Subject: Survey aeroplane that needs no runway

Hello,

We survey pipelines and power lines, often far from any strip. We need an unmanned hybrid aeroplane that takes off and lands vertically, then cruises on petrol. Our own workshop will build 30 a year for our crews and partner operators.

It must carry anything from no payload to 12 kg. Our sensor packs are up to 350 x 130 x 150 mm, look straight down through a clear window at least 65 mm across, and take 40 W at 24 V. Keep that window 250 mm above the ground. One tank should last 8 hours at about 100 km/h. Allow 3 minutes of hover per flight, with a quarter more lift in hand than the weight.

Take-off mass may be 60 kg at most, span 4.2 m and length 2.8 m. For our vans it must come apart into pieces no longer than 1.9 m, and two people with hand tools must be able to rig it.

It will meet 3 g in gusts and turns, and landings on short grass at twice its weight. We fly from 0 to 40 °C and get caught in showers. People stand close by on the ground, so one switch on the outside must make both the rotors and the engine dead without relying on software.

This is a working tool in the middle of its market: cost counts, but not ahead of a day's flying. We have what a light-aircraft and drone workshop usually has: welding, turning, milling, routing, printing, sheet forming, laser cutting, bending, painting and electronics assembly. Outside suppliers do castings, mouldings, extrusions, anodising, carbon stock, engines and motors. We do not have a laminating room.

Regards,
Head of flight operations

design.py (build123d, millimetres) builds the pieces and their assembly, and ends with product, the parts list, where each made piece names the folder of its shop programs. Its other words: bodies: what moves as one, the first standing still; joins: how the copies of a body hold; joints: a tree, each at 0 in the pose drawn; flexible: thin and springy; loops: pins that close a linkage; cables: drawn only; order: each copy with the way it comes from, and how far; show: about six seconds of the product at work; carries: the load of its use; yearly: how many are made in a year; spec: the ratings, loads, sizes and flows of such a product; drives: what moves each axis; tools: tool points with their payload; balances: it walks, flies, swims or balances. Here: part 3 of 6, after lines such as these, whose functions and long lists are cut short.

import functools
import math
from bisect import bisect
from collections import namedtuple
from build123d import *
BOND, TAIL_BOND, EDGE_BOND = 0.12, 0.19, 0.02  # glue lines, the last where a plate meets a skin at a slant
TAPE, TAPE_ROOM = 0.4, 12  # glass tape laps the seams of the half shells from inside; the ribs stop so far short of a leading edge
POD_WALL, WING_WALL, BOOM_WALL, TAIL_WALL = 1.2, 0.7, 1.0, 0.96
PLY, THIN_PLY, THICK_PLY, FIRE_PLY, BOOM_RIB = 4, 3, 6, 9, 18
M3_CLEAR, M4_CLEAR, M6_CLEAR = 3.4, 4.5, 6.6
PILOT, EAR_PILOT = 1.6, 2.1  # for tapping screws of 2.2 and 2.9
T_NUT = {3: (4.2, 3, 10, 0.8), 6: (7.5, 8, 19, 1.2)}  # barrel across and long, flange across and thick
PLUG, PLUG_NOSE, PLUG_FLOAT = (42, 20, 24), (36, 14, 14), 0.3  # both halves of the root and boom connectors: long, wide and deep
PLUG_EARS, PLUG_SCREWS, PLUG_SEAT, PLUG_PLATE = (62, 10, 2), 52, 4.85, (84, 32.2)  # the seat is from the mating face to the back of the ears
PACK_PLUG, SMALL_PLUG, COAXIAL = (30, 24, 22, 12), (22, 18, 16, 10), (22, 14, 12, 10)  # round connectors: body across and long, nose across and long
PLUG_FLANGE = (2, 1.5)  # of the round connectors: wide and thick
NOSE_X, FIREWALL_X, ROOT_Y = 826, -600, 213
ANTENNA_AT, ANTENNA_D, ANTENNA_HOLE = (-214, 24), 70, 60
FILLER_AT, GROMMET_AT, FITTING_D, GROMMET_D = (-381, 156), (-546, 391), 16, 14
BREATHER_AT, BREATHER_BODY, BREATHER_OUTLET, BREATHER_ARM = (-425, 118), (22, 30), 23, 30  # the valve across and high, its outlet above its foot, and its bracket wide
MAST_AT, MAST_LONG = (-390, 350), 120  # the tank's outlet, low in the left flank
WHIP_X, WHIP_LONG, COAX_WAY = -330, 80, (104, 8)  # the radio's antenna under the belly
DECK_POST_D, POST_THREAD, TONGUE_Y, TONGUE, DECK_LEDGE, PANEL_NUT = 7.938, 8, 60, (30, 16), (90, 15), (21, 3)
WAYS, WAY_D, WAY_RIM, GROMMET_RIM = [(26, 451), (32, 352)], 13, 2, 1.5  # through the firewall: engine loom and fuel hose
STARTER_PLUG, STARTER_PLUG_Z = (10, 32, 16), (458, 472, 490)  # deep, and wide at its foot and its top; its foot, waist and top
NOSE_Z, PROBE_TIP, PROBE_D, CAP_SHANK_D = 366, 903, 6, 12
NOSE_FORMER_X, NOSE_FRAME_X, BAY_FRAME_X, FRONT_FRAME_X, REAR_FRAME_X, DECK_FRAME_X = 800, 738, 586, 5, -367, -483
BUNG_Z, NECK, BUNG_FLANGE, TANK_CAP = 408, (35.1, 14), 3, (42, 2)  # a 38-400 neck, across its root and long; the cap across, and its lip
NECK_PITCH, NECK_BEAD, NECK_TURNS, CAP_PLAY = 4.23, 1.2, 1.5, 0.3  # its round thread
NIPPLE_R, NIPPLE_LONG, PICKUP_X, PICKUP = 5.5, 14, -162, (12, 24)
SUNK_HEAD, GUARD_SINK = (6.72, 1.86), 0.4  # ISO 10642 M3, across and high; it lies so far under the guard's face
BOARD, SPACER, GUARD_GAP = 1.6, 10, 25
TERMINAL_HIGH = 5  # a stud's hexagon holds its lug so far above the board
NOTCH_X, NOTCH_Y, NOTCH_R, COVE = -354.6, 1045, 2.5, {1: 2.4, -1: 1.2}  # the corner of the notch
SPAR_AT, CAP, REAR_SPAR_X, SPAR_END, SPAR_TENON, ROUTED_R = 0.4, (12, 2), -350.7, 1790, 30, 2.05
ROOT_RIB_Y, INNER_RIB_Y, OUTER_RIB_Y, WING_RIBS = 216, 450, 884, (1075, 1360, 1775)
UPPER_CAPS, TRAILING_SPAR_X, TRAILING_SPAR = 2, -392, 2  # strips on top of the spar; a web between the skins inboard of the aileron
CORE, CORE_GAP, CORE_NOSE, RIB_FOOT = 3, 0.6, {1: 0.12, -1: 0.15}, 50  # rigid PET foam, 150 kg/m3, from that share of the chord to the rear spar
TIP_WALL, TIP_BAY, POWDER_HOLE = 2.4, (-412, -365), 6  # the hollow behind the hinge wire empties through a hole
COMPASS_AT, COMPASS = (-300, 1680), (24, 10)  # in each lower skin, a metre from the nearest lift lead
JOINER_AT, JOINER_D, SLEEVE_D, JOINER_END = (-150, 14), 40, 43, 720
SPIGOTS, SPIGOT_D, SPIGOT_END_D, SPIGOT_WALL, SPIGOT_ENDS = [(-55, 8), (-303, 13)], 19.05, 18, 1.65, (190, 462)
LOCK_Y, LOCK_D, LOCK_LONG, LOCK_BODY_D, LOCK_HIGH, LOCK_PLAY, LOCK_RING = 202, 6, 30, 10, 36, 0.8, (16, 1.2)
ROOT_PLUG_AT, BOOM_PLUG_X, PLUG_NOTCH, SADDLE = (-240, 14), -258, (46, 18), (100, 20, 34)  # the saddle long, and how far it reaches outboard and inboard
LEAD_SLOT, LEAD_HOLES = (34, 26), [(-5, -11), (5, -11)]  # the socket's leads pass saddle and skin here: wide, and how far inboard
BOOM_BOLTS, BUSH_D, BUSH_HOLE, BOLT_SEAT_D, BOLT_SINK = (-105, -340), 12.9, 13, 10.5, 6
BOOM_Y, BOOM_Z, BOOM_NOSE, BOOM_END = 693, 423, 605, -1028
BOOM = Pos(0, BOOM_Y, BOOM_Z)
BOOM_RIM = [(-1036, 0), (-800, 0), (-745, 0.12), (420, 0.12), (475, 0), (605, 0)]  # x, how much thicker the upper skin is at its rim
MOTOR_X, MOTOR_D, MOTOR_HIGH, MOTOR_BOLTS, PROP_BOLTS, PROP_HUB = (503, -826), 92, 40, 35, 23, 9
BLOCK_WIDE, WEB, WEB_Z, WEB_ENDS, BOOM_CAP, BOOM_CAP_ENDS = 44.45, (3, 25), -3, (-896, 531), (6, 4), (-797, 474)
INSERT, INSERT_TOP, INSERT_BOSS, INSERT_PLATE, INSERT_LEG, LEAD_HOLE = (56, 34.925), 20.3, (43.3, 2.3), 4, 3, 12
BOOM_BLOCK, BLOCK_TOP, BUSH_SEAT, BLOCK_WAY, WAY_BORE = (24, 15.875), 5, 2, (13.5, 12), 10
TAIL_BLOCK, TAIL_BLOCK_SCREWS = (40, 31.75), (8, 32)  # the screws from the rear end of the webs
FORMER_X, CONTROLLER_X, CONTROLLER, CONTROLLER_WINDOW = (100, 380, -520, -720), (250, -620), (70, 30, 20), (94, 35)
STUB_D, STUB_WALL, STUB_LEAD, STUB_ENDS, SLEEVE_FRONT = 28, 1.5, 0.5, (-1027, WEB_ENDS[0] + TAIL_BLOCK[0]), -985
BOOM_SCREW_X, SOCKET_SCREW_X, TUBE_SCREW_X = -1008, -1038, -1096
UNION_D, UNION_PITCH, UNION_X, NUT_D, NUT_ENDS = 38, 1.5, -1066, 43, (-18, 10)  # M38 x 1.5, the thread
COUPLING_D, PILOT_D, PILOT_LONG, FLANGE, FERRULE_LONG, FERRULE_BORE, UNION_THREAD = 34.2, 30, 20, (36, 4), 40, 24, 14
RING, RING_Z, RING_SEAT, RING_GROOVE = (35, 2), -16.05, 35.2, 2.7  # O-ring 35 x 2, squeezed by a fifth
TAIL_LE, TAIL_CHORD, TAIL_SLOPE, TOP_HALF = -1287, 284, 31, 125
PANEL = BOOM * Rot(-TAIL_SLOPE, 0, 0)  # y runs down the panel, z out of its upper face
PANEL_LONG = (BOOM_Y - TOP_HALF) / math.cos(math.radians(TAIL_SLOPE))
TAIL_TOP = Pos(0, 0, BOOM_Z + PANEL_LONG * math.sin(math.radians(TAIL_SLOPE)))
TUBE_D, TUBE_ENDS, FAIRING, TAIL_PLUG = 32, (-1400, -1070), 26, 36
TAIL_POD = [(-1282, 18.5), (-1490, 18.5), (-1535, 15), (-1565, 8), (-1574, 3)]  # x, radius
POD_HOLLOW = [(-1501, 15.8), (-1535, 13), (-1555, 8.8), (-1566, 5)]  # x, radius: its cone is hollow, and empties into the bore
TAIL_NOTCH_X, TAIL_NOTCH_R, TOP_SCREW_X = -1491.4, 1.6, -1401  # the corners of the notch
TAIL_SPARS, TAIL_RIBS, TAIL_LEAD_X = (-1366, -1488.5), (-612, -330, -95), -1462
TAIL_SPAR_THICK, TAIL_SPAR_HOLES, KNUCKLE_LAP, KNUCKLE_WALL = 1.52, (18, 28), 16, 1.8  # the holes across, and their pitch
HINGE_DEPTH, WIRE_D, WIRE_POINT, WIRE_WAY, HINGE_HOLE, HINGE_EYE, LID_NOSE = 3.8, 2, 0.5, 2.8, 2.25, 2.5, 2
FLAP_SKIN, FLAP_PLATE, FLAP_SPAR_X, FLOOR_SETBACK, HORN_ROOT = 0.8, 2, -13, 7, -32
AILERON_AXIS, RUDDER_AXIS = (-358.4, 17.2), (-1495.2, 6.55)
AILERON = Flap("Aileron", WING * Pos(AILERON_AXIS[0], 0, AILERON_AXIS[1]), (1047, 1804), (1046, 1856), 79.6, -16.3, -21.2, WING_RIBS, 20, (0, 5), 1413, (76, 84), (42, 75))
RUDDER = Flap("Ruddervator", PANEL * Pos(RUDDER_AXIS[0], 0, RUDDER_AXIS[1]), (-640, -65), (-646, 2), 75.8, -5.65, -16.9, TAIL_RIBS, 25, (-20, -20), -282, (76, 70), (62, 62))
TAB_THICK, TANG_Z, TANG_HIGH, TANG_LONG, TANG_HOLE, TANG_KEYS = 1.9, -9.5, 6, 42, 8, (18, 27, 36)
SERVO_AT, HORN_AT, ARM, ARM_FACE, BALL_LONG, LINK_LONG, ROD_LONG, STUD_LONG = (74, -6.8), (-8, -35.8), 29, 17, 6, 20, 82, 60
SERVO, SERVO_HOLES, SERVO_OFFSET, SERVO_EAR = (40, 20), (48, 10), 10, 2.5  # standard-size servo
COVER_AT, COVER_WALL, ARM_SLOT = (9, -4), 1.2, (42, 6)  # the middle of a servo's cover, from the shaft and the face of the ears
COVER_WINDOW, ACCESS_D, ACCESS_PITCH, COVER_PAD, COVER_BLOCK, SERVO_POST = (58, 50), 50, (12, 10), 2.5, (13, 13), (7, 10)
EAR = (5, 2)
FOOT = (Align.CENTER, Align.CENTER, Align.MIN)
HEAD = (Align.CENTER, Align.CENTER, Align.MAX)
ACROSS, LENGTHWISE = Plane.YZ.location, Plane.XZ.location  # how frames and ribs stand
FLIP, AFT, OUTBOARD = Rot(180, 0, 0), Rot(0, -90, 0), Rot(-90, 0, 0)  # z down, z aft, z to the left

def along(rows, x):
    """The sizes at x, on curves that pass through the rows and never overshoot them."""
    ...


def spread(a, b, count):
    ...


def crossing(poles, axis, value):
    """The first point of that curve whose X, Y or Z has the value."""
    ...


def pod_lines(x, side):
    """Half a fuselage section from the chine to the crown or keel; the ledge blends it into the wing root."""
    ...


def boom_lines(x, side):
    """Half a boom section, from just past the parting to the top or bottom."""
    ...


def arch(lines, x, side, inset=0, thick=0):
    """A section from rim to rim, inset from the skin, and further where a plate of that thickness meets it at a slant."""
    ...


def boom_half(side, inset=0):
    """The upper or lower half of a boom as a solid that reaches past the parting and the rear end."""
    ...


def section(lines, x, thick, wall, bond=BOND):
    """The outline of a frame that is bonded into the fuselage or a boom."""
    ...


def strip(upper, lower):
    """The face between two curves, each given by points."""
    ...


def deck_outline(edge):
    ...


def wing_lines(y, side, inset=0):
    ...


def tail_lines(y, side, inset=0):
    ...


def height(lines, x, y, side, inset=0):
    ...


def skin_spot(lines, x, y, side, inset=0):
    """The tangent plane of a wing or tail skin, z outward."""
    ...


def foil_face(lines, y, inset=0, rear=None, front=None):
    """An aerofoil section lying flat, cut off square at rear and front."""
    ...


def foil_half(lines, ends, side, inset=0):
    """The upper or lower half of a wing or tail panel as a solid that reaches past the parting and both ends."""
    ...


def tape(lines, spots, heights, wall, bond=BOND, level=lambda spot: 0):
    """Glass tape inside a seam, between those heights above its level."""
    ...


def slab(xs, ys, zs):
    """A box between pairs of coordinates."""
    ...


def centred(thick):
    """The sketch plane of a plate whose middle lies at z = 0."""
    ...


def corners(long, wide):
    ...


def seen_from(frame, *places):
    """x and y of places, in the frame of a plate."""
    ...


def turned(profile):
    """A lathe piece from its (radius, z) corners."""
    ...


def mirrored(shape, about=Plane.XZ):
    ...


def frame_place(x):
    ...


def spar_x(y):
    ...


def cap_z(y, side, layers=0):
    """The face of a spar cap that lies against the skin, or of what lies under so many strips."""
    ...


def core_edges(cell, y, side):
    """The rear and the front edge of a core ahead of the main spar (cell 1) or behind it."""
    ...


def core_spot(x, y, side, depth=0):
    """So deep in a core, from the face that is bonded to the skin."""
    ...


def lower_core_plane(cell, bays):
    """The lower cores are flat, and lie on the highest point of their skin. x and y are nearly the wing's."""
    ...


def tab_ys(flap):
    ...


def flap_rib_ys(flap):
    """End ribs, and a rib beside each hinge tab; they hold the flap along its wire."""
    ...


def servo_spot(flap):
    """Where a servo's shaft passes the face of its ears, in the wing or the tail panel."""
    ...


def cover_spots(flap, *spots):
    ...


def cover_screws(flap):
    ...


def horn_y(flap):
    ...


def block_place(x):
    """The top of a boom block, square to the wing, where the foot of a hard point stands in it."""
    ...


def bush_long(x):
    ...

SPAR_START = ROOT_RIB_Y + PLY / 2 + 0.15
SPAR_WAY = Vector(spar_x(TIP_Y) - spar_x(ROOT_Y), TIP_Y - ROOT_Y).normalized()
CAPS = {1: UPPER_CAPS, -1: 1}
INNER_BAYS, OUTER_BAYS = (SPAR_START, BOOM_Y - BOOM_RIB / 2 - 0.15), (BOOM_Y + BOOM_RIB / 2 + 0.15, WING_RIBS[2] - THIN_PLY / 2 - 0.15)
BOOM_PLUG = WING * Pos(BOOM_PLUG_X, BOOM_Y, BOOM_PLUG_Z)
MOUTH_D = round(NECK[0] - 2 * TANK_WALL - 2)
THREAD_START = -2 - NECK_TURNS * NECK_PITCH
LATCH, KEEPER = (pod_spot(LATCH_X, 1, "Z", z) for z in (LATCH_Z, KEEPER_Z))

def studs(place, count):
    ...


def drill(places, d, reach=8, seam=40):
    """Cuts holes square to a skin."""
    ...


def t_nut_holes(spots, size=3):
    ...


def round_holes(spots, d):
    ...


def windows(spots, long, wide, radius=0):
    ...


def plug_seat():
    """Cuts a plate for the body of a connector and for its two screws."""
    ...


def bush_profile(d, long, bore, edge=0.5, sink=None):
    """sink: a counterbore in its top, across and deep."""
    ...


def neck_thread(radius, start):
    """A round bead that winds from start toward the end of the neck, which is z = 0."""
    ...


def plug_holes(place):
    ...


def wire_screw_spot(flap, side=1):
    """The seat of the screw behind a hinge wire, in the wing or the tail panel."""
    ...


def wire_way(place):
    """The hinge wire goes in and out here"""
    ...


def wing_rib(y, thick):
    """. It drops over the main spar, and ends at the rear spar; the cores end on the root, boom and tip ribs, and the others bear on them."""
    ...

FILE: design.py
def make_socket_saddle():
    """Holds the boom's socket, which goes in and out with its leads on, and ties the boom rib together under its notch"""
    long, outboard, inboard = SADDLE
    with BuildPart() as saddle:
        with BuildSketch(centred(FIRE_PLY)):
            with Locations((0, (outboard - inboard) / 2)):
                RectangleRounded(long, outboard + inboard, 5)
            plug_seat()
            windows([(0, -LEAD_SLOT[1] / 2)], *LEAD_SLOT, 4)
            windows([(way * (PLUG_EARS[0] / 2 + 1.85 + long / 2), 0) for way in (1, -1)], long, BOOM_RIB + 0.25)
        extrude(amount=FIRE_PLY)
    return saddle.part


def make_outer_rib():
    return wing_rib(OUTER_RIB_Y, THIN_PLY)


def make_aileron_root_rib():
    return wing_rib(WING_RIBS[0], THIN_PLY)


def make_middle_rib():
    return wing_rib(WING_RIBS[1], THIN_PLY)


def make_tip_rib():
    return wing_rib(WING_RIBS[2], THIN_PLY)


def make_main_spar():
    """The web between the carbon caps"""
    ribs = [(INNER_RIB_Y, PLY), (BOOM_Y, BOOM_RIB), *((y, THIN_PLY) for y in (OUTER_RIB_Y, *WING_RIBS))]
    spot = lambda y, rise=0: (y / SPAR_WAY.Y, sum(height(wing_lines, spar_x(y), y, side) for side in (1, -1)) / 2 + rise)
    with BuildPart() as spar:
        with BuildSketch(centred(THIN_PLY)):
            Polygon(*((y / SPAR_WAY.Y, cap_z(y, side, CAPS[side])) for y, side in ((SPAR_START, -1), (SPAR_END, -1), (SPAR_END, 1), (SPAR_START, 1))), align=None)
            with Locations(spot(SPAR_START)):
                Rectangle(2 * PLY - 0.4, SPAR_TENON)
            for y, thick in ribs:
                windows([spot(y, 30)], thick + 0.4, 60.1)
            round_holes([spot(y) for y in range(800, 1750, 60) if all(abs(y - at) > 24 for at, _ in ribs)], 20)
        extrude(amount=THIN_PLY)
    return spar.part


@functools.cache
def upper_core(cell, bays):
    """Warmed and bent to the skin, and bonded to it all over"""
    def rib(y):
        outer, inner = ([core_spot(x, y, 1, depth) for x in spread(*core_edges(cell, y, 1), 9)] for depth in (0, CORE))
        return strip(*([(p.X, p.Z) for p in row] for row in (outer, inner))).moved(Pos(0, y, 0) * LENGTHWISE)

    with BuildPart() as core:
        loft([rib(y) for y in spread(*bays, 4)])
    return core.part


def make_left_inner_nose_core():
    return upper_core(1, INNER_BAYS)


def make_left_outer_nose_core():
    return upper_core(1, OUTER_BAYS)


def make_left_inner_box_core():
    return upper_core(-1, INNER_BAYS)


def make_left_outer_box_core():
    return upper_core(-1, OUTER_BAYS)


def make_right_inner_nose_core():
    return mirrored(upper_core(1, INNER_BAYS))


def make_right_outer_nose_core():
    return mirrored(upper_core(1, OUTER_BAYS))


def make_right_inner_box_core():
    return mirrored(upper_core(-1, INNER_BAYS))


def make_right_outer_box_core():
    return mirrored(upper_core(-1, OUTER_BAYS))


def lower_core(cell, bays):
    """Bonded all over, and cut for what stands on the skin"""
    flat = lambda *spots: seen_from(lower_core_plane(cell, bays).location, *(Pos(core_spot(x, y, -1, CORE / 2)) for x, y in spots))
    root, tip = ([(x, y) for x in core_edges(cell, y, -1)] for y in bays)
    with BuildPart() as core:
        with BuildSketch(centred(CORE)):
            Polygon(*flat(*root, *tip[::-1]), align=None)
            if cell < 0:
                windows(flat((BOOM_PLUG_X, BOOM_Y + (SADDLE[1] - SADDLE[2]) / 2)), SADDLE[0] + 4, SADDLE[1] + SADDLE[2] + 4)
            if (cell, bays) == (1, INNER_BAYS):
                windows(flat((JOINER_AT[0], INNER_RIB_Y)), RIB_FOOT + 1, PLY + 1)
            if (cell, bays) == (-1, OUTER_BAYS):
                windows(flat(*cover_spots(AILERON, (8, 0))), ACCESS_D + ACCESS_PITCH[0] + 18, AILERON.cover_screws[1] + COVER_BLOCK[1] + 3)
                round_holes(flat(COMPASS_AT), COMPASS[0] + 2)
        extrude(amount=CORE)
    return core.part


def make_lower_inner_nose_core():
    return lower_core(1, INNER_BAYS)


def make_lower_outer_nose_core():
    return lower_core(1, OUTER_BAYS)


def make_lower_inner_box_core():
    return lower_core(-1, INNER_BAYS)


def make_lower_outer_box_core():
    return lower_core(-1, OUTER_BAYS)


def spar_depth(lines, x, y, side, inset=WING_WALL + BOND, thick=THIN_PLY):
    return side * min(side * height(lines, x + dx, y, side, inset) for dx in (-thick / 2, thick / 2))


def make_trailing_spar():
    """Halves the bare skin behind the rear spar"""
    ys = spread(SPAR_START, NOTCH_Y - 6, 5)
    with BuildPart() as spar:
        with BuildSketch(centred(TRAILING_SPAR)):
            add(strip(*([(y, spar_depth(wing_lines, TRAILING_SPAR_X, y, side, thick=TRAILING_SPAR)) for y in ys] for side in (1, -1))))
        extrude(amount=TRAILING_SPAR)
    return spar.part


def make_rear_spar():
    with BuildPart() as spar:
        with BuildSketch(centred(THIN_PLY)):
            add(strip(*([(y, spar_depth(wing_lines, REAR_SPAR_X, y, side)) for y in spread(SPAR_START, SPAR_END, 7)] for side in (1, -1))))
            add(strip(*([(y, spar_depth(wing_lines, REAR_SPAR_X, y, 1) + dz) for y in spread(NOTCH_Y - 6, SPAR_END + 5, 4)] for dz in (3, -1))), mode=Mode.SUBTRACT)  # clear of the cove
            windows([(y, AILERON_AXIS[1] + TANG_Z) for y in tab_ys(AILERON)], FLAP_PLATE + 0.2, TANG_HIGH + 0.2)
        extrude(amount=THIN_PLY)
    return spar.part


def make_sleeve_stop():
    """Closes a wing's sleeve behind the joiner"""
    with BuildPart() as stop:
        with BuildSketch(centred(PLY)):
            Circle(JOINER_D / 2)
            round_holes([(0, 0)], 10)
        extrude(amount=PLY)
    return stop.part


def spigot_profile():
    """Its shoulder stands on the inner rib."""
    r, end, long, shoulder = SPIGOT_D / 2, SPIGOT_END_D / 2, SPIGOT_ENDS[1] - SPIGOT_ENDS[0], INNER_RIB_Y - PLY / 2 - SPIGOT_ENDS[0]
    return [(r - SPIGOT_WALL, 0), (r - 0.8, 0), (r, 0.8), (r, shoulder), (end, shoulder), (end, long - 0.5), (end - 0.5, long), (r - SPIGOT_WALL, long)]


def make_spigot():
    """Bonded while the wing is on the joiner and the lock screws are in, which places and turns it"""
    with BuildPart() as spigot:
        add(turned(spigot_profile()))
        drill([Pos(0, 0, LOCK_Y - SPIGOT_ENDS[0]) * Rot(90, 0, 0)], LOCK_D + LOCK_PLAY, SPIGOT_D)
    return spigot.part


def hard_point_profile(x):
    return bush_profile(BUSH_D, bush_long(x), M6_CLEAR, 0.4, (BOLT_SEAT_D, BOLT_SINK))


def make_front_hard_point():
    return turned(hard_point_profile(BOOM_BOLTS[0]))


def make_rear_hard_point():
    return turned(hard_point_profile(BOOM_BOLTS[1]))


def servo_cover(flap):
    """Carries the servo on two posts, so that both come out by four screws. Its pad fills the window in the skin"""
    lines, shaft, (middle,) = wing_lines if flap is AILERON else tail_lines, servo_spot(flap), cover_spots(flap, (0, 0))
    ends, pad = (shaft.Y - 60, shaft.Y + 60), round(height(lines, shaft.X - 25, shaft.Y, -1) + COVER_PAD, 1)
    below = Plane.XY.offset(pad - 20)
    with BuildPart() as cover:
        with BuildSketch(below), Locations(middle):
            RectangleRounded(*flap.cover, 5)
        extrude(amount=20)
        add(foil_half(lines, ends, -1, -0.03), mode=Mode.SUBTRACT)
        with BuildSketch(below):
            if flap is AILERON:
                with Locations(*cover_spots(flap, *corners(*ACCESS_PITCH))):
                    Circle(ACCESS_D / 2 - 0.5)
            else:
                with Locations(middle):
                    RectangleRounded(COVER_WINDOW[0] - 1, COVER_WINDOW[1] - 1, 4)
        extrude(amount=20)
        add(foil_half(lines, ends, -1, -COVER_WALL), mode=Mode.INTERSECT)
        with BuildSketch(Plane.XY.offset(pad)):
            with Locations((shaft.X + SERVO_OFFSET, shaft.Y - SERVO_POST[1] / 2)), GridLocations(SERVO[0] + 0.6 + SERVO_POST[0], 0, 2, 1):
                Rectangle(*SERVO_POST)
        extrude(amount=shaft.Z + SERVO[1] / 2 - 0.5 - pad)
        with BuildSketch(below), Locations((shaft.X, shaft.Y + ARM_FACE - 1.5)):
            RectangleRounded(*ARM_SLOT, 2.5)
        extrude(amount=20, mode=Mode.SUBTRACT)
        drill([Pos(shaft + (SERVO_OFFSET + x, 0, z)) * OUTBOARD for x, z in corners(*SERVO_HOLES)], PILOT, SERVO_POST[1])
        drill(cover_screws(flap), M3_CLEAR, 4)
    return cover.part


@functools.cache
def make_left_wing_servo_cover():
    return servo_cover(AILERON)


def make_right_wing_servo_cover():
    return mirrored(make_left_wing_servo_cover())


def make_cover_block():
    with BuildPart() as block:
        with BuildSketch(centred(PLY)):
            RectangleRounded(*COVER_BLOCK, 2)
            t_nut_holes([(0, 0)])
        extrude(amount=PLY)
    return block.part


# ---------------------------------------------------------------- Boom

def bolt_square(circle):
    return corners(circle / math.sqrt(2), circle / math.sqrt(2))


def boom_holes(side):
    if side < 0:
        return [([Pos(x + dx, y, -20) * FLIP for x in MOTOR_X for dx, y in bolt_square(MOTOR_BOLTS)], 8)]  # for the motor screws
    bushes = [BOOM.inverse() * block_place(x) * Pos(0, 0, 8) for x in BOOM_BOLTS]
    return [([Pos(x, 0, 20) for x in MOTOR_X], INSERT_BOSS[0] + 0.2), (bushes, BUSH_HOLE + 1), plug_holes(BOOM.inverse() * BOOM_PLUG), ([Pos(BOOM_SCREW_X, 0, 18)], M3_CLEAR)]


def controller_windows():
    with BuildSketch() as outline:
        with Locations(*((x, 0) for x in CONTROLLER_X)):
            RectangleRounded(*CONTROLLER_WINDOW, 5)
    return outline.sketch


def boom_skin(side):
    with BuildPart() as skin:
        add(boom_half(side))
        add(slab((BOOM_END, BOOM_NOSE + 5), (-60, 60), (side * 0.09, side * 60)), mode=Mode.INTERSECT)
        add(boom_half(side, BOOM_WALL), mode=Mode.SUBTRACT)
        for places, d in boom_holes(side):
            drill(places, d, 6)
        if side < 0:
            extrude(controller_windows(), amount=-30, mode=Mode.SUBTRACT)
    return skin.part


def make_upper_boom_skin():
    return boom_skin(1)


def make_lower_boom_skin():
    return boom_skin(-1)


def boom_tape():
    """Inside the seam on a boom's left side"""
    lines = lambda x, side, inset: arch(boom_lines, x, side, inset + along(BOOM_RIM, x)[0] * (side > 0))
    return tape(lines, spread(BOOM_END, BOOM_NOSE - 40, 228), spread(-7.5, 7.5, 6), BOOM_WALL, TAIL_BOND).split(Plane.YZ.offset(SLEEVE_FRONT + 12))


def boom_cap_spots():
    """The caps lie in the corners of the webs, and make a channel of each."""
    return [(y, WEB_Z + z) for y, z in corners(BLOCK_WIDE - BOOM_CAP[0], WEB[1] - BOOM_CAP[1])]


def make_boom_former():
    with BuildPart() as former:
        with BuildSketch(centred(THIN_PLY)):
            add(section(boom_lines, FORMER_X[0], THIN_PLY, BOOM_WALL, 0.18))
            windows([(way * (BLOCK_WIDE / 2 + 10), WEB_Z - 5) for way in (1, -1)], 20, WEB[1] + 10.2)
            windows(boom_cap_spots()[::2], BOOM_CAP[0] + 0.2, BOOM_CAP[1] + 0.2)
            windows([(y, z - 5) for y, z in boom_cap_spots()[1::2]], BOOM_CAP[0] + 0.2, BOOM_CAP[1] + 10.2)
            windows([(0, 0)], 26, 26, 6)
        extrude(amount=THIN_PLY)
    return former.part


def make_controller_tray():
    with BuildPart() as tray:
        with BuildSketch(centred(THIN_PLY)):
            Rectangle(CONTROLLER_WINDOW[0] + 6, BLOCK_WIDE)
            t_nut_holes([(way * (CONTROLLER[0] / 2 + EAR[0]), 0) for way in (1, -1)])
            windows([(0, 0)], 52, 22, 8)
        extrude(amount=THIN_PLY)
    return tray.part


def make_motor_insert():
    """A channel between the carbon webs; the motor stands on its boss at z = 0"""
    with BuildPart() as insert:
        Cylinder(INSERT_BOSS[0] / 2, INSERT_BOSS[1], align=HEAD)
        with Locations((0, 0, -INSERT_BOSS[1])):
            Box(INSERT[0], BLOCK_WIDE, INSERT[1] - INSERT_BOSS[1], align=HEAD)
        with Locations((0, 0, -INSERT_BOSS[1] - INSERT_PLATE)):
            Box(INSERT[0], BLOCK_WIDE - 2 * INSERT_LEG, INSERT[1], align=HEAD, mode=Mode.SUBTRACT)
        drill([Pos(p) for p in bolt_square(MOTOR_BOLTS)], M4_CLEAR)
        drill([Pos()], LEAD_HOLE)
    return insert.part


def make_boom_block():
    """Takes the foot of a hard point and its M6 bolt; cables pass on both sides"""
    with BuildPart() as block:
        Box(BOOM_BLOCK[0], BLOCK_WIDE, BOOM_BLOCK[1], align=HEAD)
        CounterBoreHole(3, BUSH_HOLE / 2, BUSH_SEAT)
        drill([Pos(0, way * BLOCK_WAY[0], -BOOM_BLOCK[1] / 2) * AFT for way in (1, -1)], BLOCK_WAY[1], BOOM_BLOCK[0])
    return block.part


def make_tail_block():
    """Holds the stub tube, along z; bonded and screwed between the webs"""
    with BuildPart() as block:
        Box(TAIL_BLOCK[1], BLOCK_WIDE, TAIL_BLOCK[0], align=HEAD)
        CounterSinkHole(STUB_D / 2 + 0.05, STUB_D / 2 + 0.05 + STUB_LEAD, counter_sink_angle=90)
        drill([Pos(WEB_Z, 0, -z) * OUTBOARD for z in TAIL_BLOCK_SCREWS], 4, BLOCK_WIDE)
    return block.part


def coupling_profile():
    """z runs aft from the face of the union."""
    front, step, seat = UNION_X - SLEEVE_FRONT, UNION_X - BOOM_END + 0.2, UNION_X - STUB_ENDS[0] + 0.2
    stub, plug, pilot, sleeve, thread = STUB_D / 2 + 0.05, COAXIAL[0] / 2, PILOT_D / 2, COUPLING_D / 2, UNION_D / 2
    floor = -PILOT_LONG - 2 * PLUG_FLANGE[1] - 0.1
    outside = [(sleeve - 0.5, front), (sleeve, front + 0.5), (sleeve, step), (thread, step), (thread, -1), (thread - 1, 0)]
    return outside + [(pilot + 0.5, 0), (pilot, -0.5), (pilot, floor), (plug, floor), (plug, seat), (stub, seat), (stub, front)]


def side_screw(x, r=0):
    """The place of a screw in the right side of the union."""
    return Pos(0, -r, UNION_X - x) * Rot(90, 0, 0)


def make_tail_coupling():
    with BuildPart() as coupling:
        add(turned(coupling_profile()))
        add(Pos(0, 0, RING_Z - RING_GROOVE / 2) * tube(NUT_D, RING_SEAT, RING_GROOVE), mode=Mode.SUBTRACT)
        with Locations(Pos(0, 0, UNION_X - BOOM_SCREW_X) * Rot(0, 90, 0), side_screw(SOCKET_SCREW_X)):
            Cylinder(1.5, UNION_D, align=FOOT, mode=Mode.SUBTRACT)
    return coupling.part


def ferrule_profile():
    pilot, tube, end = PILOT_D / 2 - 0.03, TUBE_D / 2 - 1.06, FLANGE[1] + FERRULE_LONG
    outside = [(pilot - 0.8, -PILOT_LONG), (pilot, 0.8 - PILOT_LONG), (pilot, 0), (FLANGE[0] / 2, 0), (FLANGE[0] / 2, FLANGE[1]), (tube, FLANGE[1]), (tube, end - 0.8), (tube - 0.8, end)]
    return outside + [(FERRULE_BORE / 2, end), (FERRULE_BORE / 2, -6), (COAXIAL[0] / 2, -6), (COAXIAL[0] / 2, -PILOT_LONG)]


def make_tail_ferrule():
    with BuildPart() as ferrule:
        add(turned(ferrule_profile()))
        with Locations(side_screw(TUBE_SCREW_X)):
            Cylinder(1.5, TUBE_D, align=FOOT, mode=Mode.SUBTRACT)
    return ferrule.part


def union_nut_profile():
    (front, rear), r, thread, lip = NUT_ENDS, NUT_D / 2, UNION_D / 2, TUBE_D / 2 + 0.2
    outside = [(r - 0.8, front), (r, front + 0.8), (r, rear - 3), (r - 3, rear)]
    return outside + [(lip, rear), (lip, FLANGE[1]), (thread + 0.2, FLANGE[1]), (thread + 0.2, 0), (thread, 0), (thread, -UNION_THREAD), (thread + 0.2, -UNION_THREAD), (thread + 0.2, front + 0.5), (thread + 0.7, front)]


def make_union_nut():
    return turned(union_nut_profile())


# ---------------------------------------------------------------- Tail

MITRE = math.tan(math.radians(TAIL_SLOPE / 2))

TAIL_NOTCH = (RUDDER.ends[0] - 2, RUDDER.ends[1] + 2)
NOSE_BAY = (TAIL_SPARS[0] + TAIL_SPAR_THICK / 2 + 0.1, TAIL_LE - 6)  # ahead of the spars, between them, and behind them
BOX_BAY = (TAIL_SPARS[1] + THIN_PLY / 2 + 0.1, TAIL_SPARS[0] - TAIL_SPAR_THICK / 2 - 0.1)
REAR_BAY = (-1556, TAIL_SPARS[1] - THIN_PLY / 2 - 0.1)
KINK = TAIL_TOP * Pos(0, TOP_HALF, 0) * Rot(-TAIL_SLOPE / 2, 0, 0)


def mitre_edge(side, y, way):
    """Where a skin ends at the kink of the tail, in plan; the skin lies toward +y (way 1) or -y."""
    low = lambda x: height(tail_lines, x, 0, side, TAIL_WALL if side > 0 else 0)
    xs = [TAIL_LE - 5 - (TAIL_CHORD - 8) * t * t for t in spread(0, 1, 12)]
    rows = [(TAIL_LE + 3, -5.5 if side > 0 else -0.8), *((x, low(x)) for x in xs), (TAIL_LE - TAIL_CHORD - 3, min(side, 0) * 0.5)]
    return [(x, y + way * (0.09 - z * MITRE)) for x, z in rows]


def panel_plan(side):
    edge = mitre_edge(side, -PANEL_LONG, 1)
    with BuildSketch() as plan:
        add(strip([(x, -FAIRING) for x in (edge[0][0], edge[-1][0])], edge))
        windows([(TAIL_NOTCH_X - 50, sum(TAIL_NOTCH) / 2)], 100, TAIL_NOTCH[1] - TAIL_NOTCH[0], TAIL_NOTCH_R)
        if side < 0:
            windows(cover_spots(RUDDER, (0, 0)), *COVER_WINDOW, 4)
    return plan.sketch


def top_plan(side):
    return deck_outline(mitre_edge(side, TOP_HALF, -1))


def panel_holes(side):
    return [(cover_screws(RUDDER), M3_CLEAR)] if side < 0 else []


def tail_top_holes(side):
    return [([skin_spot(tail_lines, TOP_SCREW_X, 0, side)], M3_CLEAR)] if side > 0 else []


def tail_skin(side, plan, holes):
    box = plan.bounding_box()
    with BuildPart() as skin:
        add(foil_half(tail_lines, (box.min.Y, box.max.Y), side))
        add(foil_half(tail_lines, (box.min.Y, box.max.Y), side, TAIL_WALL), mode=Mode.SUBTRACT)
        add(slab((TAIL_LE - TAIL_CHORD, TAIL_LE + 5), (-800, 200), (side * 0.09, side * 40)), mode=Mode.INTERSECT)
        extrude(plan, amount=40, both=True, mode=Mode.INTERSECT)
        for places, d in holes:
            drill(places, d, 4)
    return skin.part


@functools.cache
def make_left_outer_tail_skin():
    return tail_skin(1, panel_plan(1), panel_holes(1))


@functools.cache
def make_left_inner_tail_skin():
    return tail_skin(-1, panel_plan(-1), panel_holes(-1))


def make_right_outer_tail_skin():
    return mirrored(make_left_outer_tail_skin())


def make_right_inner_tail_skin():
    return mirrored(make_left_inner_tail_skin())


def make_upper_top_skin():
    return tail_skin(1, top_plan(1), tail_top_holes(1))


def make_lower_top_skin():
    return tail_skin(-1, top_plan(-1), tail_top_holes(-1))


def tail_tape(ends):
    """Inside a leading edge"""
    return tape(tail_lines, ends, spread(-7, 7, 8), TAIL_WALL, TAIL_BOND)


def tail_spar(x, thick):
    """One bow through both panels and the top"""
    deep, middle = (spar_depth(tail_lines, x, 0, 1, TAIL_WALL + bond) for bond in (TAIL_BOND, 0.04))
    flat = lambda place: seen_from(frame_place(x), place)[0]
    half = [flat(PANEL * Pos(x, y, z)) for y, z in ((-PANEL_LONG - deep * MITRE, deep), (-FAIRING, deep), (-FAIRING, -deep), (deep * MITRE - PANEL_LONG, -deep))]
    half = [(TOP_HALF - 20, TAIL_TOP.position.Z + middle), *half, (TOP_HALF - 20, TAIL_TOP.position.Z - middle)]
    on_panels = lambda y, z: [Pos(way * flat(PANEL * Pos(x, y, z))[0], flat(PANEL * Pos(x, y, z))[1]) * Rot(0, 0, -way * TAIL_SLOPE) for way in (1, -1)]
    d, pitch = TAIL_SPAR_HOLES
    with BuildPart() as spar:
        with BuildSketch(centred(thick)):
            Polygon(*half[::-1], *((-y, z) for y, z in half), align=None)
            if x == TAIL_SPARS[0]:
                round_holes([p for y in range(TAIL_RIBS[0] + pitch, -FAIRING - TAIL_PLUG, pitch) if all(abs(y - at) > d / 2 + 2 for at in TAIL_RIBS) for p in on_panels(y, 0)], d)
                round_holes([(k * pitch, TAIL_TOP.position.Z) for k in range(-3, 4)], d)
            else:
                windows([p for y in tab_ys(RUDDER) for p in on_panels(y, RUDDER_AXIS[1] + TANG_Z)], FLAP_PLATE + 0.2, TANG_HIGH + 0.2)
        extrude(amount=thick)
    return spar.part


def make_front_tail_spar():
    """Carries the tail's bending alone: 45 N m give 210 MPa at a hole."""
    return tail_spar(TAIL_SPARS[0], TAIL_SPAR_THICK)


def make_rear_tail_spar():
    return tail_spar(TAIL_SPARS[1], THIN_PLY)


def make_tail_rib():
    with BuildPart() as rib:
        with BuildSketch(centred(THIN_PLY)):
            add(foil_face(tail_lines, 0, TAIL_WALL + TAIL_BOND, *BOX_BAY))
            windows([(-1411, 0)], 66, 18, 8)
            round_holes([(TAIL_LEAD_X, 4)], 8)
        extrude(amount=THIN_PLY)
    return rib.part


def make_tail_nose_rib():
    with BuildPart() as rib:
        with BuildSketch(centred(THIN_PLY)):
            add(foil_face(tail_lines, 0, TAIL_WALL + TAIL_BOND, NOSE_BAY[0], TAIL_LE - TAPE_ROOM))
            windows([(-1336, 0)], 40, 18, 8)
        extrude(amount=THIN_PLY)
    return rib.part


def knuckle(bay, hollow):
    """Laps the skins of a panel and of the top at their kink, and is the rib there"""
    arm = Rot(TAIL_SLOPE / 2, 0, 0)
    with BuildPart() as piece:
        for inset, ends, web, mode in ((0, bay, 0, Mode.ADD), (KNUCKLE_WALL, hollow, KNUCKLE_WALL / 2, Mode.SUBTRACT)):
            end = foil_face(tail_lines, 0, TAIL_WALL + TAIL_BOND + inset, *ends).moved(arm * Pos(0, -KNUCKLE_LAP - inset, 0) * LENGTHWISE)
            add(Solid.extrude(end, Plane(arm).y_dir * 2 * KNUCKLE_LAP).split(Plane.XZ.offset(web)), mode=mode)
        mirror(about=Plane.XZ)
    return piece.part


def make_nose_knuckle():
    return knuckle(NOSE_BAY, (NOSE_BAY[0] + KNUCKLE_WALL, NOSE_BAY[1] - 3))


def make_box_knuckle():
    return knuckle(BOX_BAY, (BOX_BAY[0] + KNUCKLE_WALL, BOX_BAY[1] - KNUCKLE_WALL))


def make_rear_knuckle():
    """Solid where the hinge wire ends against it."""
    return knuckle(REAR_BAY, (REAR_BAY[0] + 20, RUDDER_AXIS[0] - 4))


def make_notch_rib():
    """Closes the fixed trailing edge at each end of a ruddervator; the hinge wire goes in through it."""
    with BuildPart() as rib:
        with BuildSketch(centred(THIN_PLY)):
            add(foil_face(tail_lines, 0, TAIL_WALL + TAIL_BOND, *REAR_BAY))
            windows([(RUDDER_AXIS[0] + 2, RUDDER_AXIS[1] + 2)], 8, 8)
        extrude(amount=THIN_PLY)
    return rib.part


def make_tail_pod():
    foil_at = lambda y, *cut: foil_face(tail_lines, 0, *cut).moved(Pos(0, y, 0) * LENGTHWISE)
    (front, r), (waist, _), *tail = TAIL_POD
    with BuildPart() as pod:
        with BuildSketch():
            with BuildLine():
                Polyline((tail[-1][0], tail[-1][1]), (tail[-1][0], 0), (front, 0), (front, r - 1), (front - 1, r), (waist, r))
                Spline((waist, r), *tail, tangents=((-1, 0), (-1, -0.8)))
            make_face()
        revolve(axis=Axis.X)
        extrude(foil_at(0, 0, TAIL_LE - TAIL_CHORD), amount=FAIRING - 0.15, dir=(0, -1, 0))
        for rear, fore in (NOSE_BAY, BOX_BAY):  # hollow plugs that are bonded to the skins and the spars
            extrude(foil_at(-r, TAIL_WALL + TAIL_BOND, rear, fore), amount=FAIRING + TAIL_PLUG - r, dir=(0, -1, 0))
            extrude(foil_at(-r - 1, 3, rear + 2, fore - 2.5), amount=FAIRING + TAIL_PLUG, dir=(0, -1, 0), mode=Mode.SUBTRACT)
        with Locations(Pos(front, 0, 0) * AFT):
            Cylinder(TUBE_D / 2 + 0.1, front - TUBE_ENDS[0], align=FOOT, mode=Mode.SUBTRACT)
            Cylinder(TUBE_D / 2 - 1, front - waist, align=FOOT, mode=Mode.SUBTRACT)
        with BuildSketch():
            Polygon((waist, 0), (waist, POWDER_HOLE / 2), (POD_HOLLOW[0][0], POWDER_HOLE / 2), *POD_HOLLOW, (POD_HOLLOW[-1][0], 0), align=None)
        revolve(axis=Axis.X, mode=Mode.SUBTRACT)
        drill([Pos(TAIL_LEAD_X, -r, 0) * OUTBOARD], 16, 10)
        for side in (1, -1):  # it serves left or right
            wire_way(wire_screw_spot(RUDDER, side))
    return pod.part


@functools.cache
def make_left_tail_servo_cover():
    return servo_cover(RUDDER)


def make_right_tail_servo_cover():
    return mirrored(make_left_tail_servo_cover())


# ---------------------------------------------------------------- Ailerons and ruddervators

def flap_sheet(flap, side):
    """The middle plane of the lid (side 1) or floor, with its origin at the trailing edge, and its width."""
    rear = Vector(-flap.chord, 0, flap.tail + (side - 1) * (FLAP_SKIN + 0.04))
    run = (Vector(0, 0, HINGE_DEPTH) if side > 0 else Vector(-FLOOR_SETBACK, 0, flap.floor)) - rear
    plane = Plane(rear, x_dir=run, z_dir=run.cross(Vector(0, 1, 0)))
    return plane.offset(-side * FLAP_SKIN / 2).location, round(run.length + LID_NOSE * (side > 0), 1)


def flap_inside(flap, x, side):
    """The height at x of what is bonded to the inside of the lid or floor."""
    plane = Plane(flap_sheet(flap, side)[0]).offset(-side * (FLAP_SKIN / 2 + 0.08))
    return plane.origin.Z + (x - plane.origin.X) * plane.x_dir.Z / plane.x_dir.X


def flap_skin(flap, side):
    wide = flap_sheet(flap, side)[1]
    with BuildPart() as skin:
        with BuildSketch(centred(FLAP_SKIN)):
            with Locations((wide / 2, sum(flap.ends) / 2)):
                Rectangle(wide, flap.ends[1] - flap.ends[0])
            if side < 0:
                windows([(wide, horn_y(flap))], 2 * (2 - HORN_ROOT - FLOOR_SETBACK), FLAP_PLATE + 0.3)
        extrude(amount=FLAP_SKIN)
    return skin.part


def flap_spar_middle(flap):
    return (flap_inside(flap, FLAP_SPAR_X, 1) + flap_inside(flap, FLAP_SPAR_X, -1)) / 2


def flap_rib(flap, horn=False):
    """It hangs on the hinge wire by its eye; the horn reaches down through the floor."""
    top, low = (lambda x, side=side: (x, flap_inside(flap, x, side)) for side in (1, -1))
    rear = 14 - flap.chord
    lever = [low(HORN_ROOT), (HORN_AT[0] - 3.5, HORN_AT[1] - 2), (HORN_AT[0] + 3.5, HORN_AT[1] + 2)] if horn else []
    with BuildPart() as rib:
        with BuildSketch(centred(FLAP_PLATE)):
            Polygon(top(-1), top(rear), low(rear), *lever, low(-FLOOR_SETBACK + 3 * horn), (1.5, -1.5), align=None)
            Circle(HINGE_EYE)
            round_holes([(0, 0)], HINGE_HOLE)
            windows([(FLAP_SPAR_X, flap_spar_middle(flap) + 15)], FLAP_PLATE + 0.2, 30.1)
            if horn:
                with Locations(HORN_AT):
                    Circle(4.5)
                    Circle(1.6, mode=Mode.SUBTRACT)
        extrude(amount=FLAP_PLATE)
    return rib.part


def flap_spar(flap):
    low, top = (side * min(side * flap_inside(flap, FLAP_SPAR_X + dx, side) for dx in (-1, 1)) for side in (-1, 1))
    with BuildPart() as spar:
        with BuildSketch(centred(FLAP_PLATE)):
            with Locations((sum(flap.ends) / 2, (low + top) / 2)):
                Rectangle(flap.ends[1] - flap.ends[0], top - low)
            windows([(y, flap_spar_middle(flap) - 15) for y in (*flap_rib_ys(flap), horn_y(flap))], FLAP_PLATE + 0.2, 30.1)
        extrude(amount=FLAP_PLATE)
    return spar.part


def make_aileron_lid():
    return flap_skin(AILERON, 1)


def make_aileron_floor():
    return flap_skin(AILERON, -1)


def make_aileron_spar():
    return flap_spar(AILERON)


def make_aileron_rib():
    return flap_rib(AILERON)


def make_aileron_horn():
    return flap_rib(AILERON, True)


def make_ruddervator_lid():
    return flap_skin(RUDDER, 1)


def make_ruddervator_floor():
    return flap_skin(RUDDER, -1)


def make_ruddervator_spar():
    return flap_spar(RUDDER)


def make_ruddervator_rib():
    return flap_rib(RUDDER)


def make_ruddervator_horn():
    return flap_rib(RUDDER, True)


def make_hinge_tab():
    """Its tang passes through the rear spar, and is bonded along a rib while that lies open; the epoxy keys into its holes"""
    low, top = TANG_Z - TANG_HIGH / 2, TANG_Z + TANG_HIGH / 2
    with BuildPart() as tab:
        with BuildSketch(centred(TAB_THICK)):
            Circle(HINGE_EYE)
            Polygon((-HINGE_EYE, 0), (-HINGE_EYE, low + 3), (0.5, low), (TANG_LONG, low), (TANG_LONG, top), (HINGE_EYE, top), (HINGE_EYE, 0), align=None)
            round_holes([(0, 0)], HINGE_HOLE)
            round_holes([(x, TANG_Z) for x in TANG_KEYS], 2)
        extrude(amount=TAB_THICK)
    return tab.part


def wire_long(flap):
    return flap.wire[1] - flap.wire[0]


def hinge_wire(flap):
    """Shut in between the end of the notch and a screw; pliers in the hinge gap slide it out"""
    with BuildPart() as wire:
        Cylinder(WIRE_D / 2, wire_long(flap))
        chamfer(wire.edges().filter_by(GeomType.CIRCLE), WIRE_POINT)
    return wire.part


def make_aileron_wire():
    return hinge_wire(AILERON)


def make_ruddervator_wire():
    return hinge_wire(RUDDER)


# ---------------------------------------------------------------- Bought parts: fasteners and stock

def screw(d, long, head_d, head_high, socket, dome=False):
    r, h = head_d / 2, head_high
    head = [(r, 0), (r, 0.15 * h), (0.85 * r, 0.55 * h), (0.45 * r + 0.4, h)] if dome else [(r, 0), (r, 0.9 * h), (r - 0.1 * h, h)]
    with BuildPart() as piece:
        add(turned([(0, -long), (0.4 * d, -long), (d / 2, 0.1 * d - long), (d / 2, 0), *head, (0, h)]))
        with BuildSketch(Plane.XY.offset(h)):
            RegularPolygon(socket / 2, 6, major_radius=False)
        extrude(amount=-0.55 * h, mode=Mode.SUBTRACT)
    return piece.part


def cap_screw(d, long):
    """ISO 4762"""
    return screw(d, long, *{3: (5.5, 3, 2.5), 4: (7, 4, 3), 5: (8.5, 5, 4), 6: (10, 6, 5)}[d])


def button_screw(d, long):
    """ISO 7380"""
    return screw(d, long, *{3: (5.7, 1.65, 2), 4: (7.6, 2.2, 2.5), 6: (10.5, 3.3, 4)}[d], dome=True)


def sunk_screw(d, long):
    """ISO 10642; the top of its head is z = 0."""
    r, high = SUNK_HEAD[0] / 2, SUNK_HEAD[1]
    with BuildPart() as piece:
        add(turned([(0, -long), (0.4 * d, -long), (d / 2, 0.1 * d - long), (d / 2, -high), (r, 0), (0, 0)]))
        with BuildSketch():
            RegularPolygon(d / 3, 6, major_radius=False)
        extrude(amount=-0.6 * high, mode=Mode.SUBTRACT)
    return piece.part


def tapping_screw(d, long):
    r, h = {2.2: (2.1, 1.8), 2.9: (2.75, 2.4), 3.5: (3.3, 2.9)}[d]
    return turned([(0, -long), (0.1 * d, -long), (d / 2, 0.8 * d - long), (d / 2, 0), (r, 0), (r, 0.55 * h), (0.67 * r, h), (0, h)])


def set_screw(d, long):
    """ISO 4026"""
    with BuildPart() as piece:
        add(turned([(0, -long), (0.38 * d, -long), (d / 2, 0.12 * d - long), (d / 2, 0), (0, 0)]))
        with BuildSketch():
            RegularPolygon(d / 4, 6, major_radius=False)
        extrude(amount=-2, mode=Mode.SUBTRACT)
    return piece.part


def lock_nut(d):
    """ISO 10511"""
    flats, hexagon, high = {3: (5.5, 2.4, 4), 5: (8, 4.7, 6.2), 8: (13, 6.8, 9.2)}[d]
    with BuildPart() as nut:
        with BuildSketch():
            RegularPolygon(flats / 2, 6, major_radius=False)
        extrude(amount=hexagon)
        Cylinder(0.47 * flats, high, align=FOOT)
        Hole(d / 2)
    return nut.part


def t_nut(d):
    barrel, long, flange, thick = T_NUT[d]
    return turned([(d / 2, -long), (barrel / 2, -long), (barrel / 2, 0), (flange / 2, 0), (flange / 2, thick), (d / 2, thick)])


def tube(outside, inside, long):
    return turned([(inside / 2, 0), (outside / 2, 0), (outside / 2, long), (inside / 2, long)])


def disc(d, thick):
    with BuildPart() as piece:
        Cylinder(d / 2, thick, align=FOOT)
    return piece.part


def bar(long, wide, high):
    with BuildPart() as piece:
        Box(long, wide, high)
    return piece.part


def pinned_tube(outside, wall, long, screw):
    """Drilled for its screw once it is bonded"""
    with BuildPart() as piece:
        add(tube(outside, outside - 2 * wall, long))
        with Locations(screw):
            Cylinder(M3_CLEAR / 2, outside, align=FOOT, mode=Mode.SUBTRACT)
    return piece.part


def boom_web():
    """Drilled for the screws of the tail block once it is bonded"""
    long = WEB_ENDS[1] - WEB_ENDS[0]
    with BuildPart() as web:
        Box(long, *WEB)
        drill([Pos(x - long / 2, 0, 0) * OUTBOARD for x in TAIL_BLOCK_SCREWS], 4.2)
    return web.part


def lock_screw():
    """A T-handle screw with a split ring in its head; its shoulder stands on the socket at z = 0."""
    with BuildPart() as piece:
        add(turned([(0, -LOCK_LONG), (2.2, -LOCK_LONG), (LOCK_D / 2, 0.8 - LOCK_LONG), (LOCK_D / 2, 0), (LOCK_BODY_D / 2, 0), (LOCK_BODY_D / 2, LOCK_HIGH - 4), (2.5, LOCK_HIGH - 4), (2.5, LOCK_HIGH), (0, LOCK_HIGH)]))
        with Locations(Pos(0, 0, LOCK_HIGH - 7.6) * AFT):
            Cylinder(3.5, 22)
        with Locations((-LOCK_RING[0] / 2, 0, LOCK_HIGH - 2)):
            Torus(LOCK_RING[0] / 2, LOCK_RING[1] / 2)
    return piece.part


def latch():
    """An over-centre draw latch: base, lever, and the wire bail that reaches the keeper."""
    hook = (LATCH.inverse() * KEEPER * Pos(2.8, 0, 4)).position
    with BuildPart() as piece:
        Box(20, 13, 1.2, align=FOOT)
        with Locations((1, 0, 1.2)):
            Box(16, 9, 4, align=FOOT)
        with BuildSketch(Plane.XZ):
            Polygon((9, 5), (9, 7), (-8, 7), (-17, 4.5), (-17, 3.3), (-8, 5), align=None)
        extrude(amount=5.5, both=True)
        for way in (1, -1):
            add(Solid.make_cylinder(0.8, (hook - Vector(3, 0, 4)).length + 0.4, Plane((3, way * 4.9, 4), z_dir=hook - Vector(3, 0, 4))))
        with Locations(Pos(hook) * OUTBOARD):
            Cylinder(0.75, 10)
        with Locations(*studs(Pos(), 2)):
            Cylinder(1.5, 4, align=HEAD)
    return piece.part


def keeper():
    with BuildPart() as piece:
        Box(12, 10, 1.2, align=FOOT)
        with BuildSketch(), Locations((3.5, 0)):
            SlotOverall(21, 6, rotation=90)
        extrude(amount=1.2)
        with Locations((3.5, 7.6, 1.2), (3.5, -7.6, 1.2)):  # its rivet heads
            Cone(2.2, 1.2, 0.9, align=FOOT)
        with BuildSketch(Plane.XZ):
            Polygon((-2, 1), (2, 1), (2, 6.5), (-0.5, 6.5), align=None)
        extrude(amount=3.5, both=True)
        Cylinder(1.5, 4, align=HEAD)
    return piece.part


def panel_fitting(head_d, high, deep):
    """A switch or filler: its rim lies on the skin at z = 0."""
    r = FITTING_D / 2
    return turned([(0, -deep), (r, -deep), (r, 0), (head_d / 2, 0), (head_d / 2, 2), (r, 3), (r, high - 1.5), (r - 1.5, high), (0, high)])


def breather():
    """Its ball drops from the seat while it stands upright. The inlet is in its stem, and the outlet points aft."""
    r, (d, high) = FITTING_D / 2, BREATHER_BODY
    with BuildPart() as valve:
        add(turned([(0, -14), (2, -14), (2, -9), (r, -9), (r, 0), (d / 2, 0), (d / 2, high - 2), (d / 2 - 2, high), (0, high)]))
        with Locations(Pos(0, 0, BREATHER_OUTLET) * AFT):
            Cylinder(2, d / 2 + 8, align=FOOT)
    return valve.part


def vent_mast():
    """Its foot lies on the skin at z = 0."""
    r = FITTING_D / 2
    return turned([(1.5, -14), (r, -14), (r, 0), (11, 0), (11, 2), (3, 8), (3, MAST_LONG - 8), (4.5, MAST_LONG - 6), (4.5, MAST_LONG), (1.5, MAST_LONG)])


def whip():
    r = FITTING_D / 2
    return turned([(0, -14), (r, -14), (r, 0), (11, 0), (11, 3), (6, 12), (4, WHIP_LONG - 2), (2, WHIP_LONG), (0, WHIP_LONG)])


def under_skin(place, side=1):
    """Where a fitting's nut meets the inside of the top shell or the belly."""
    rim = [(place * Rot(0, 0, angle) * Pos(PANEL_NUT[0] / 2, 0, -POD_WALL)).position for angle in range(0, 360, 15)]
    inside = (Pos(p.X, p.Y, crossing(arch(pod_lines, p.X, side, POD_WALL), "Y", p.Y).Z) for p in rim)
    return place * Pos(0, 0, min((place.inverse() * spot).position.Z for spot in inside)) * FLIP


def grommet():
    r = GROMMET_D / 2
    return turned([(3, -3.5), (r + 3, -3.5), (r + 3, -POD_WALL - 0.6), (r, -POD_WALL - 0.6), (r, 0), (r + 4, 0), (r + 4, 1.5), (r + 2, 2.5), (3, 2.5)])


def firewall_grommet(hole, lead):
    r, rim, bore = hole / 2, hole / 2 + WAY_RIM, lead / 2
    return turned([(bore, -FIRE_PLY - 2), (r - 0.5, -FIRE_PLY - 2), (r + 0.7, -FIRE_PLY), (r, -FIRE_PLY), (r, 0), (rim, 0), (rim, GROMMET_RIM), (bore, GROMMET_RIM)])


def starter_plug():
    """Both halves of a right-angle connector, drawn like the firewall; the cores come in at its foot and leave at its top."""
    (deep, wide, narrow), (foot, waist, top) = STARTER_PLUG, STARTER_PLUG_Z
    side = [(wide / 2, foot), (wide / 2, waist), (narrow / 2, waist + 6), (narrow / 2, top)]
    with BuildPart() as piece:
        with BuildSketch(centred(deep)) as outline:
            Polygon(*side, *((-y, z) for y, z in side[::-1]), align=None)
            fillet(outline.vertices(), 2)
        extrude(amount=deep)
        with Locations((0, waist + 4, deep / 2)):  # the pad that is bonded to the firewall
            Box(narrow - 2, 8, GROMMET_RIM, align=FOOT)
    return piece.part


def compass():
    r = COMPASS[0] / 2
    return turned([(0, -COMPASS[1]), (r, -COMPASS[1]), (r, 0), (r + 4, 0), (r + 4, 0.6), (r, 1.5), (0, 1.5)])


def antenna():
    r = ANTENNA_HOLE / 2 - 2
    return turned([(0, -10), (r, -10), (r, 0), (ANTENNA_D / 2, 0), (ANTENNA_D / 2, 0.8), (r, 2.2), (r / 2, 3), (0, 3)])


def probe():
    rear = NOSE_FORMER_X - 17 - NOSE_X
    return turned([(1, rear), (PROBE_D / 2, rear), (PROBE_D / 2, PROBE_TIP - NOSE_X - 6), (1.4, PROBE_TIP - NOSE_X), (1, PROBE_TIP - NOSE_X)])


def connector(side):
    """The socket (side 1) or the plug of a root or boom; the nose is keyed by one round end, and floats in the socket. They meet at z = 0."""
    long, wide, deep = (size + PLUG_FLOAT * (side + 1) for size in PLUG_NOSE)
    with BuildPart() as half:
        with BuildSketch(Plane.XY.offset(0.1 * side)):
            RectangleRounded(*PLUG[:2], 3)
        extrude(amount=side * (PLUG[2] - 0.1))
        with BuildSketch(Plane.XY.offset(side * PLUG_SEAT)):
            RectangleRounded(*PLUG_EARS[:2], 4)
            round_holes([(way * PLUG_SCREWS / 2, 0) for way in (1, -1)], M3_CLEAR)
        extrude(amount=-side * PLUG_EARS[2])
        with BuildSketch(Plane.XY.offset(-0.1)) as nose:
            Rectangle(long, wide)
            fillet(nose.vertices().group_by(Axis.X)[0], 6)
        extrude(amount=deep, mode=Mode.SUBTRACT if side > 0 else Mode.ADD)
        if side < 0:
            chamfer(half.edges().group_by(Axis.Z)[-1], 1)
    return half.part


def socket(d, long, nose_d, nose):
    """The mating face of both halves of a round connector is z = 0."""
    r, (rim, thick) = d / 2 - 0.05, PLUG_FLANGE
    return turned([(0, nose + 0.3), (nose_d / 2, nose + 0.3), (nose_d / 2, 0), (r + rim, 0), (r + rim, thick), (r, thick), (r, long), (0, long)])


def plug(d, long, nose_d, nose, grip=False):
    r, (rim, thick) = d / 2 - 0.05, PLUG_FLANGE
    with BuildPart() as piece:
        add(turned([(0, -long), (r, -long), (r, -thick), (r + rim, -thick), (r + rim, -0.1), (nose_d / 2, -0.1), (nose_d / 2, nose - 1), (nose_d / 2 - 1, nose), (0, nose)]))
        if grip:
            with Locations(Pos(0, 0, -long) * OUTBOARD):
                Torus(7.5, 2.5)
    return piece.part


def stud(terminal):
    """Its knurled shank is pressed into the board, whose top is z = 0. The nut clamps the lug on the hexagon, which takes the second spanner; the board is not in the clamp."""
    r, knurl, top = terminal.thread / 2, terminal.hole / 2 + 0.04, stud_top(terminal)
    with BuildPart() as piece:
        add(turned([(0, -BOARD - 1), (knurl - 0.5, -BOARD - 1), (knurl, -BOARD), (knurl, 0), (r, 0), (r, top - 0.6), (r - 0.6, top), (0, top)]))
        with BuildSketch():
            RegularPolygon(terminal.flats / 2, 6, major_radius=False, rotation=30)
        extrude(amount=TERMINAL_HIGH)
    return piece.part


def stud_top(terminal):
    return TERMINAL_HIGH + terminal.palm[1] + 1.4 * terminal.thread


def lug(terminal):
    """Its palm lies on z = 0, and its sleeved barrel along x."""
    wide, thick = terminal.palm
    with BuildPart() as piece:
        with BuildSketch():
            Circle(wide / 2)
            Rectangle(wide, terminal.barrel - 2, align=(Align.MIN, Align.CENTER))
            round_holes([(0, 0)], terminal.hole)
        extrude(amount=thick)
        with Locations(Pos(terminal.reach, 0, terminal.barrel / 2 + 0.1) * AFT):
            Cylinder(terminal.barrel / 2, terminal.reach - 0.75 * wide, align=FOOT)
    return piece.part


def bung():
    """A rubber stopper with feed, vent and filler nipples, tight in the tank's mouth; its flange lies on the neck at z = 0, where the cap squeezes it."""
    plug, rim = MOUTH_D / 2 + 0.2, NECK[0] / 2 - 0.5
    with BuildPart() as piece:
        add(turned([(0, -9), (plug - 2, -9), (plug, -2), (plug, 0), (rim, 0), (rim, BUNG_FLANGE), (0, BUNG_FLANGE)]))
        with PolarLocations(NIPPLE_R, 3):
            Cylinder(2, NIPPLE_LONG, align=FOOT)
            Cylinder(1.3, 2 * NIPPLE_LONG, mode=Mode.SUBTRACT)
    return piece.part


def tank_cap():
    """Screwed down until the stopper's flange is a fifth thinner; the end of the neck is z = 0."""
    r, bore, lip, seat, skirt = TANK_CAP[0] / 2, NECK[0] / 2 + NECK_BEAD + CAP_PLAY, NIPPLE_R + 5, 0.8 * BUNG_FLANGE, 1.5 - NECK[1]
    with BuildPart() as cap:
        add(turned([(bore, skirt), (r, skirt), (r, seat + TANK_CAP[1] - 1), (r - 1, seat + TANK_CAP[1]), (lip, seat + TANK_CAP[1]), (lip, seat), (bore, seat)]))
        add(neck_thread(bore + 0.05, THREAD_START - NECK_PITCH / 2))
    return cap.part


def o_ring(bore, cord):
    with BuildPart() as ring:
        Torus((bore + cord) / 2, cord / 2)
    return ring.part
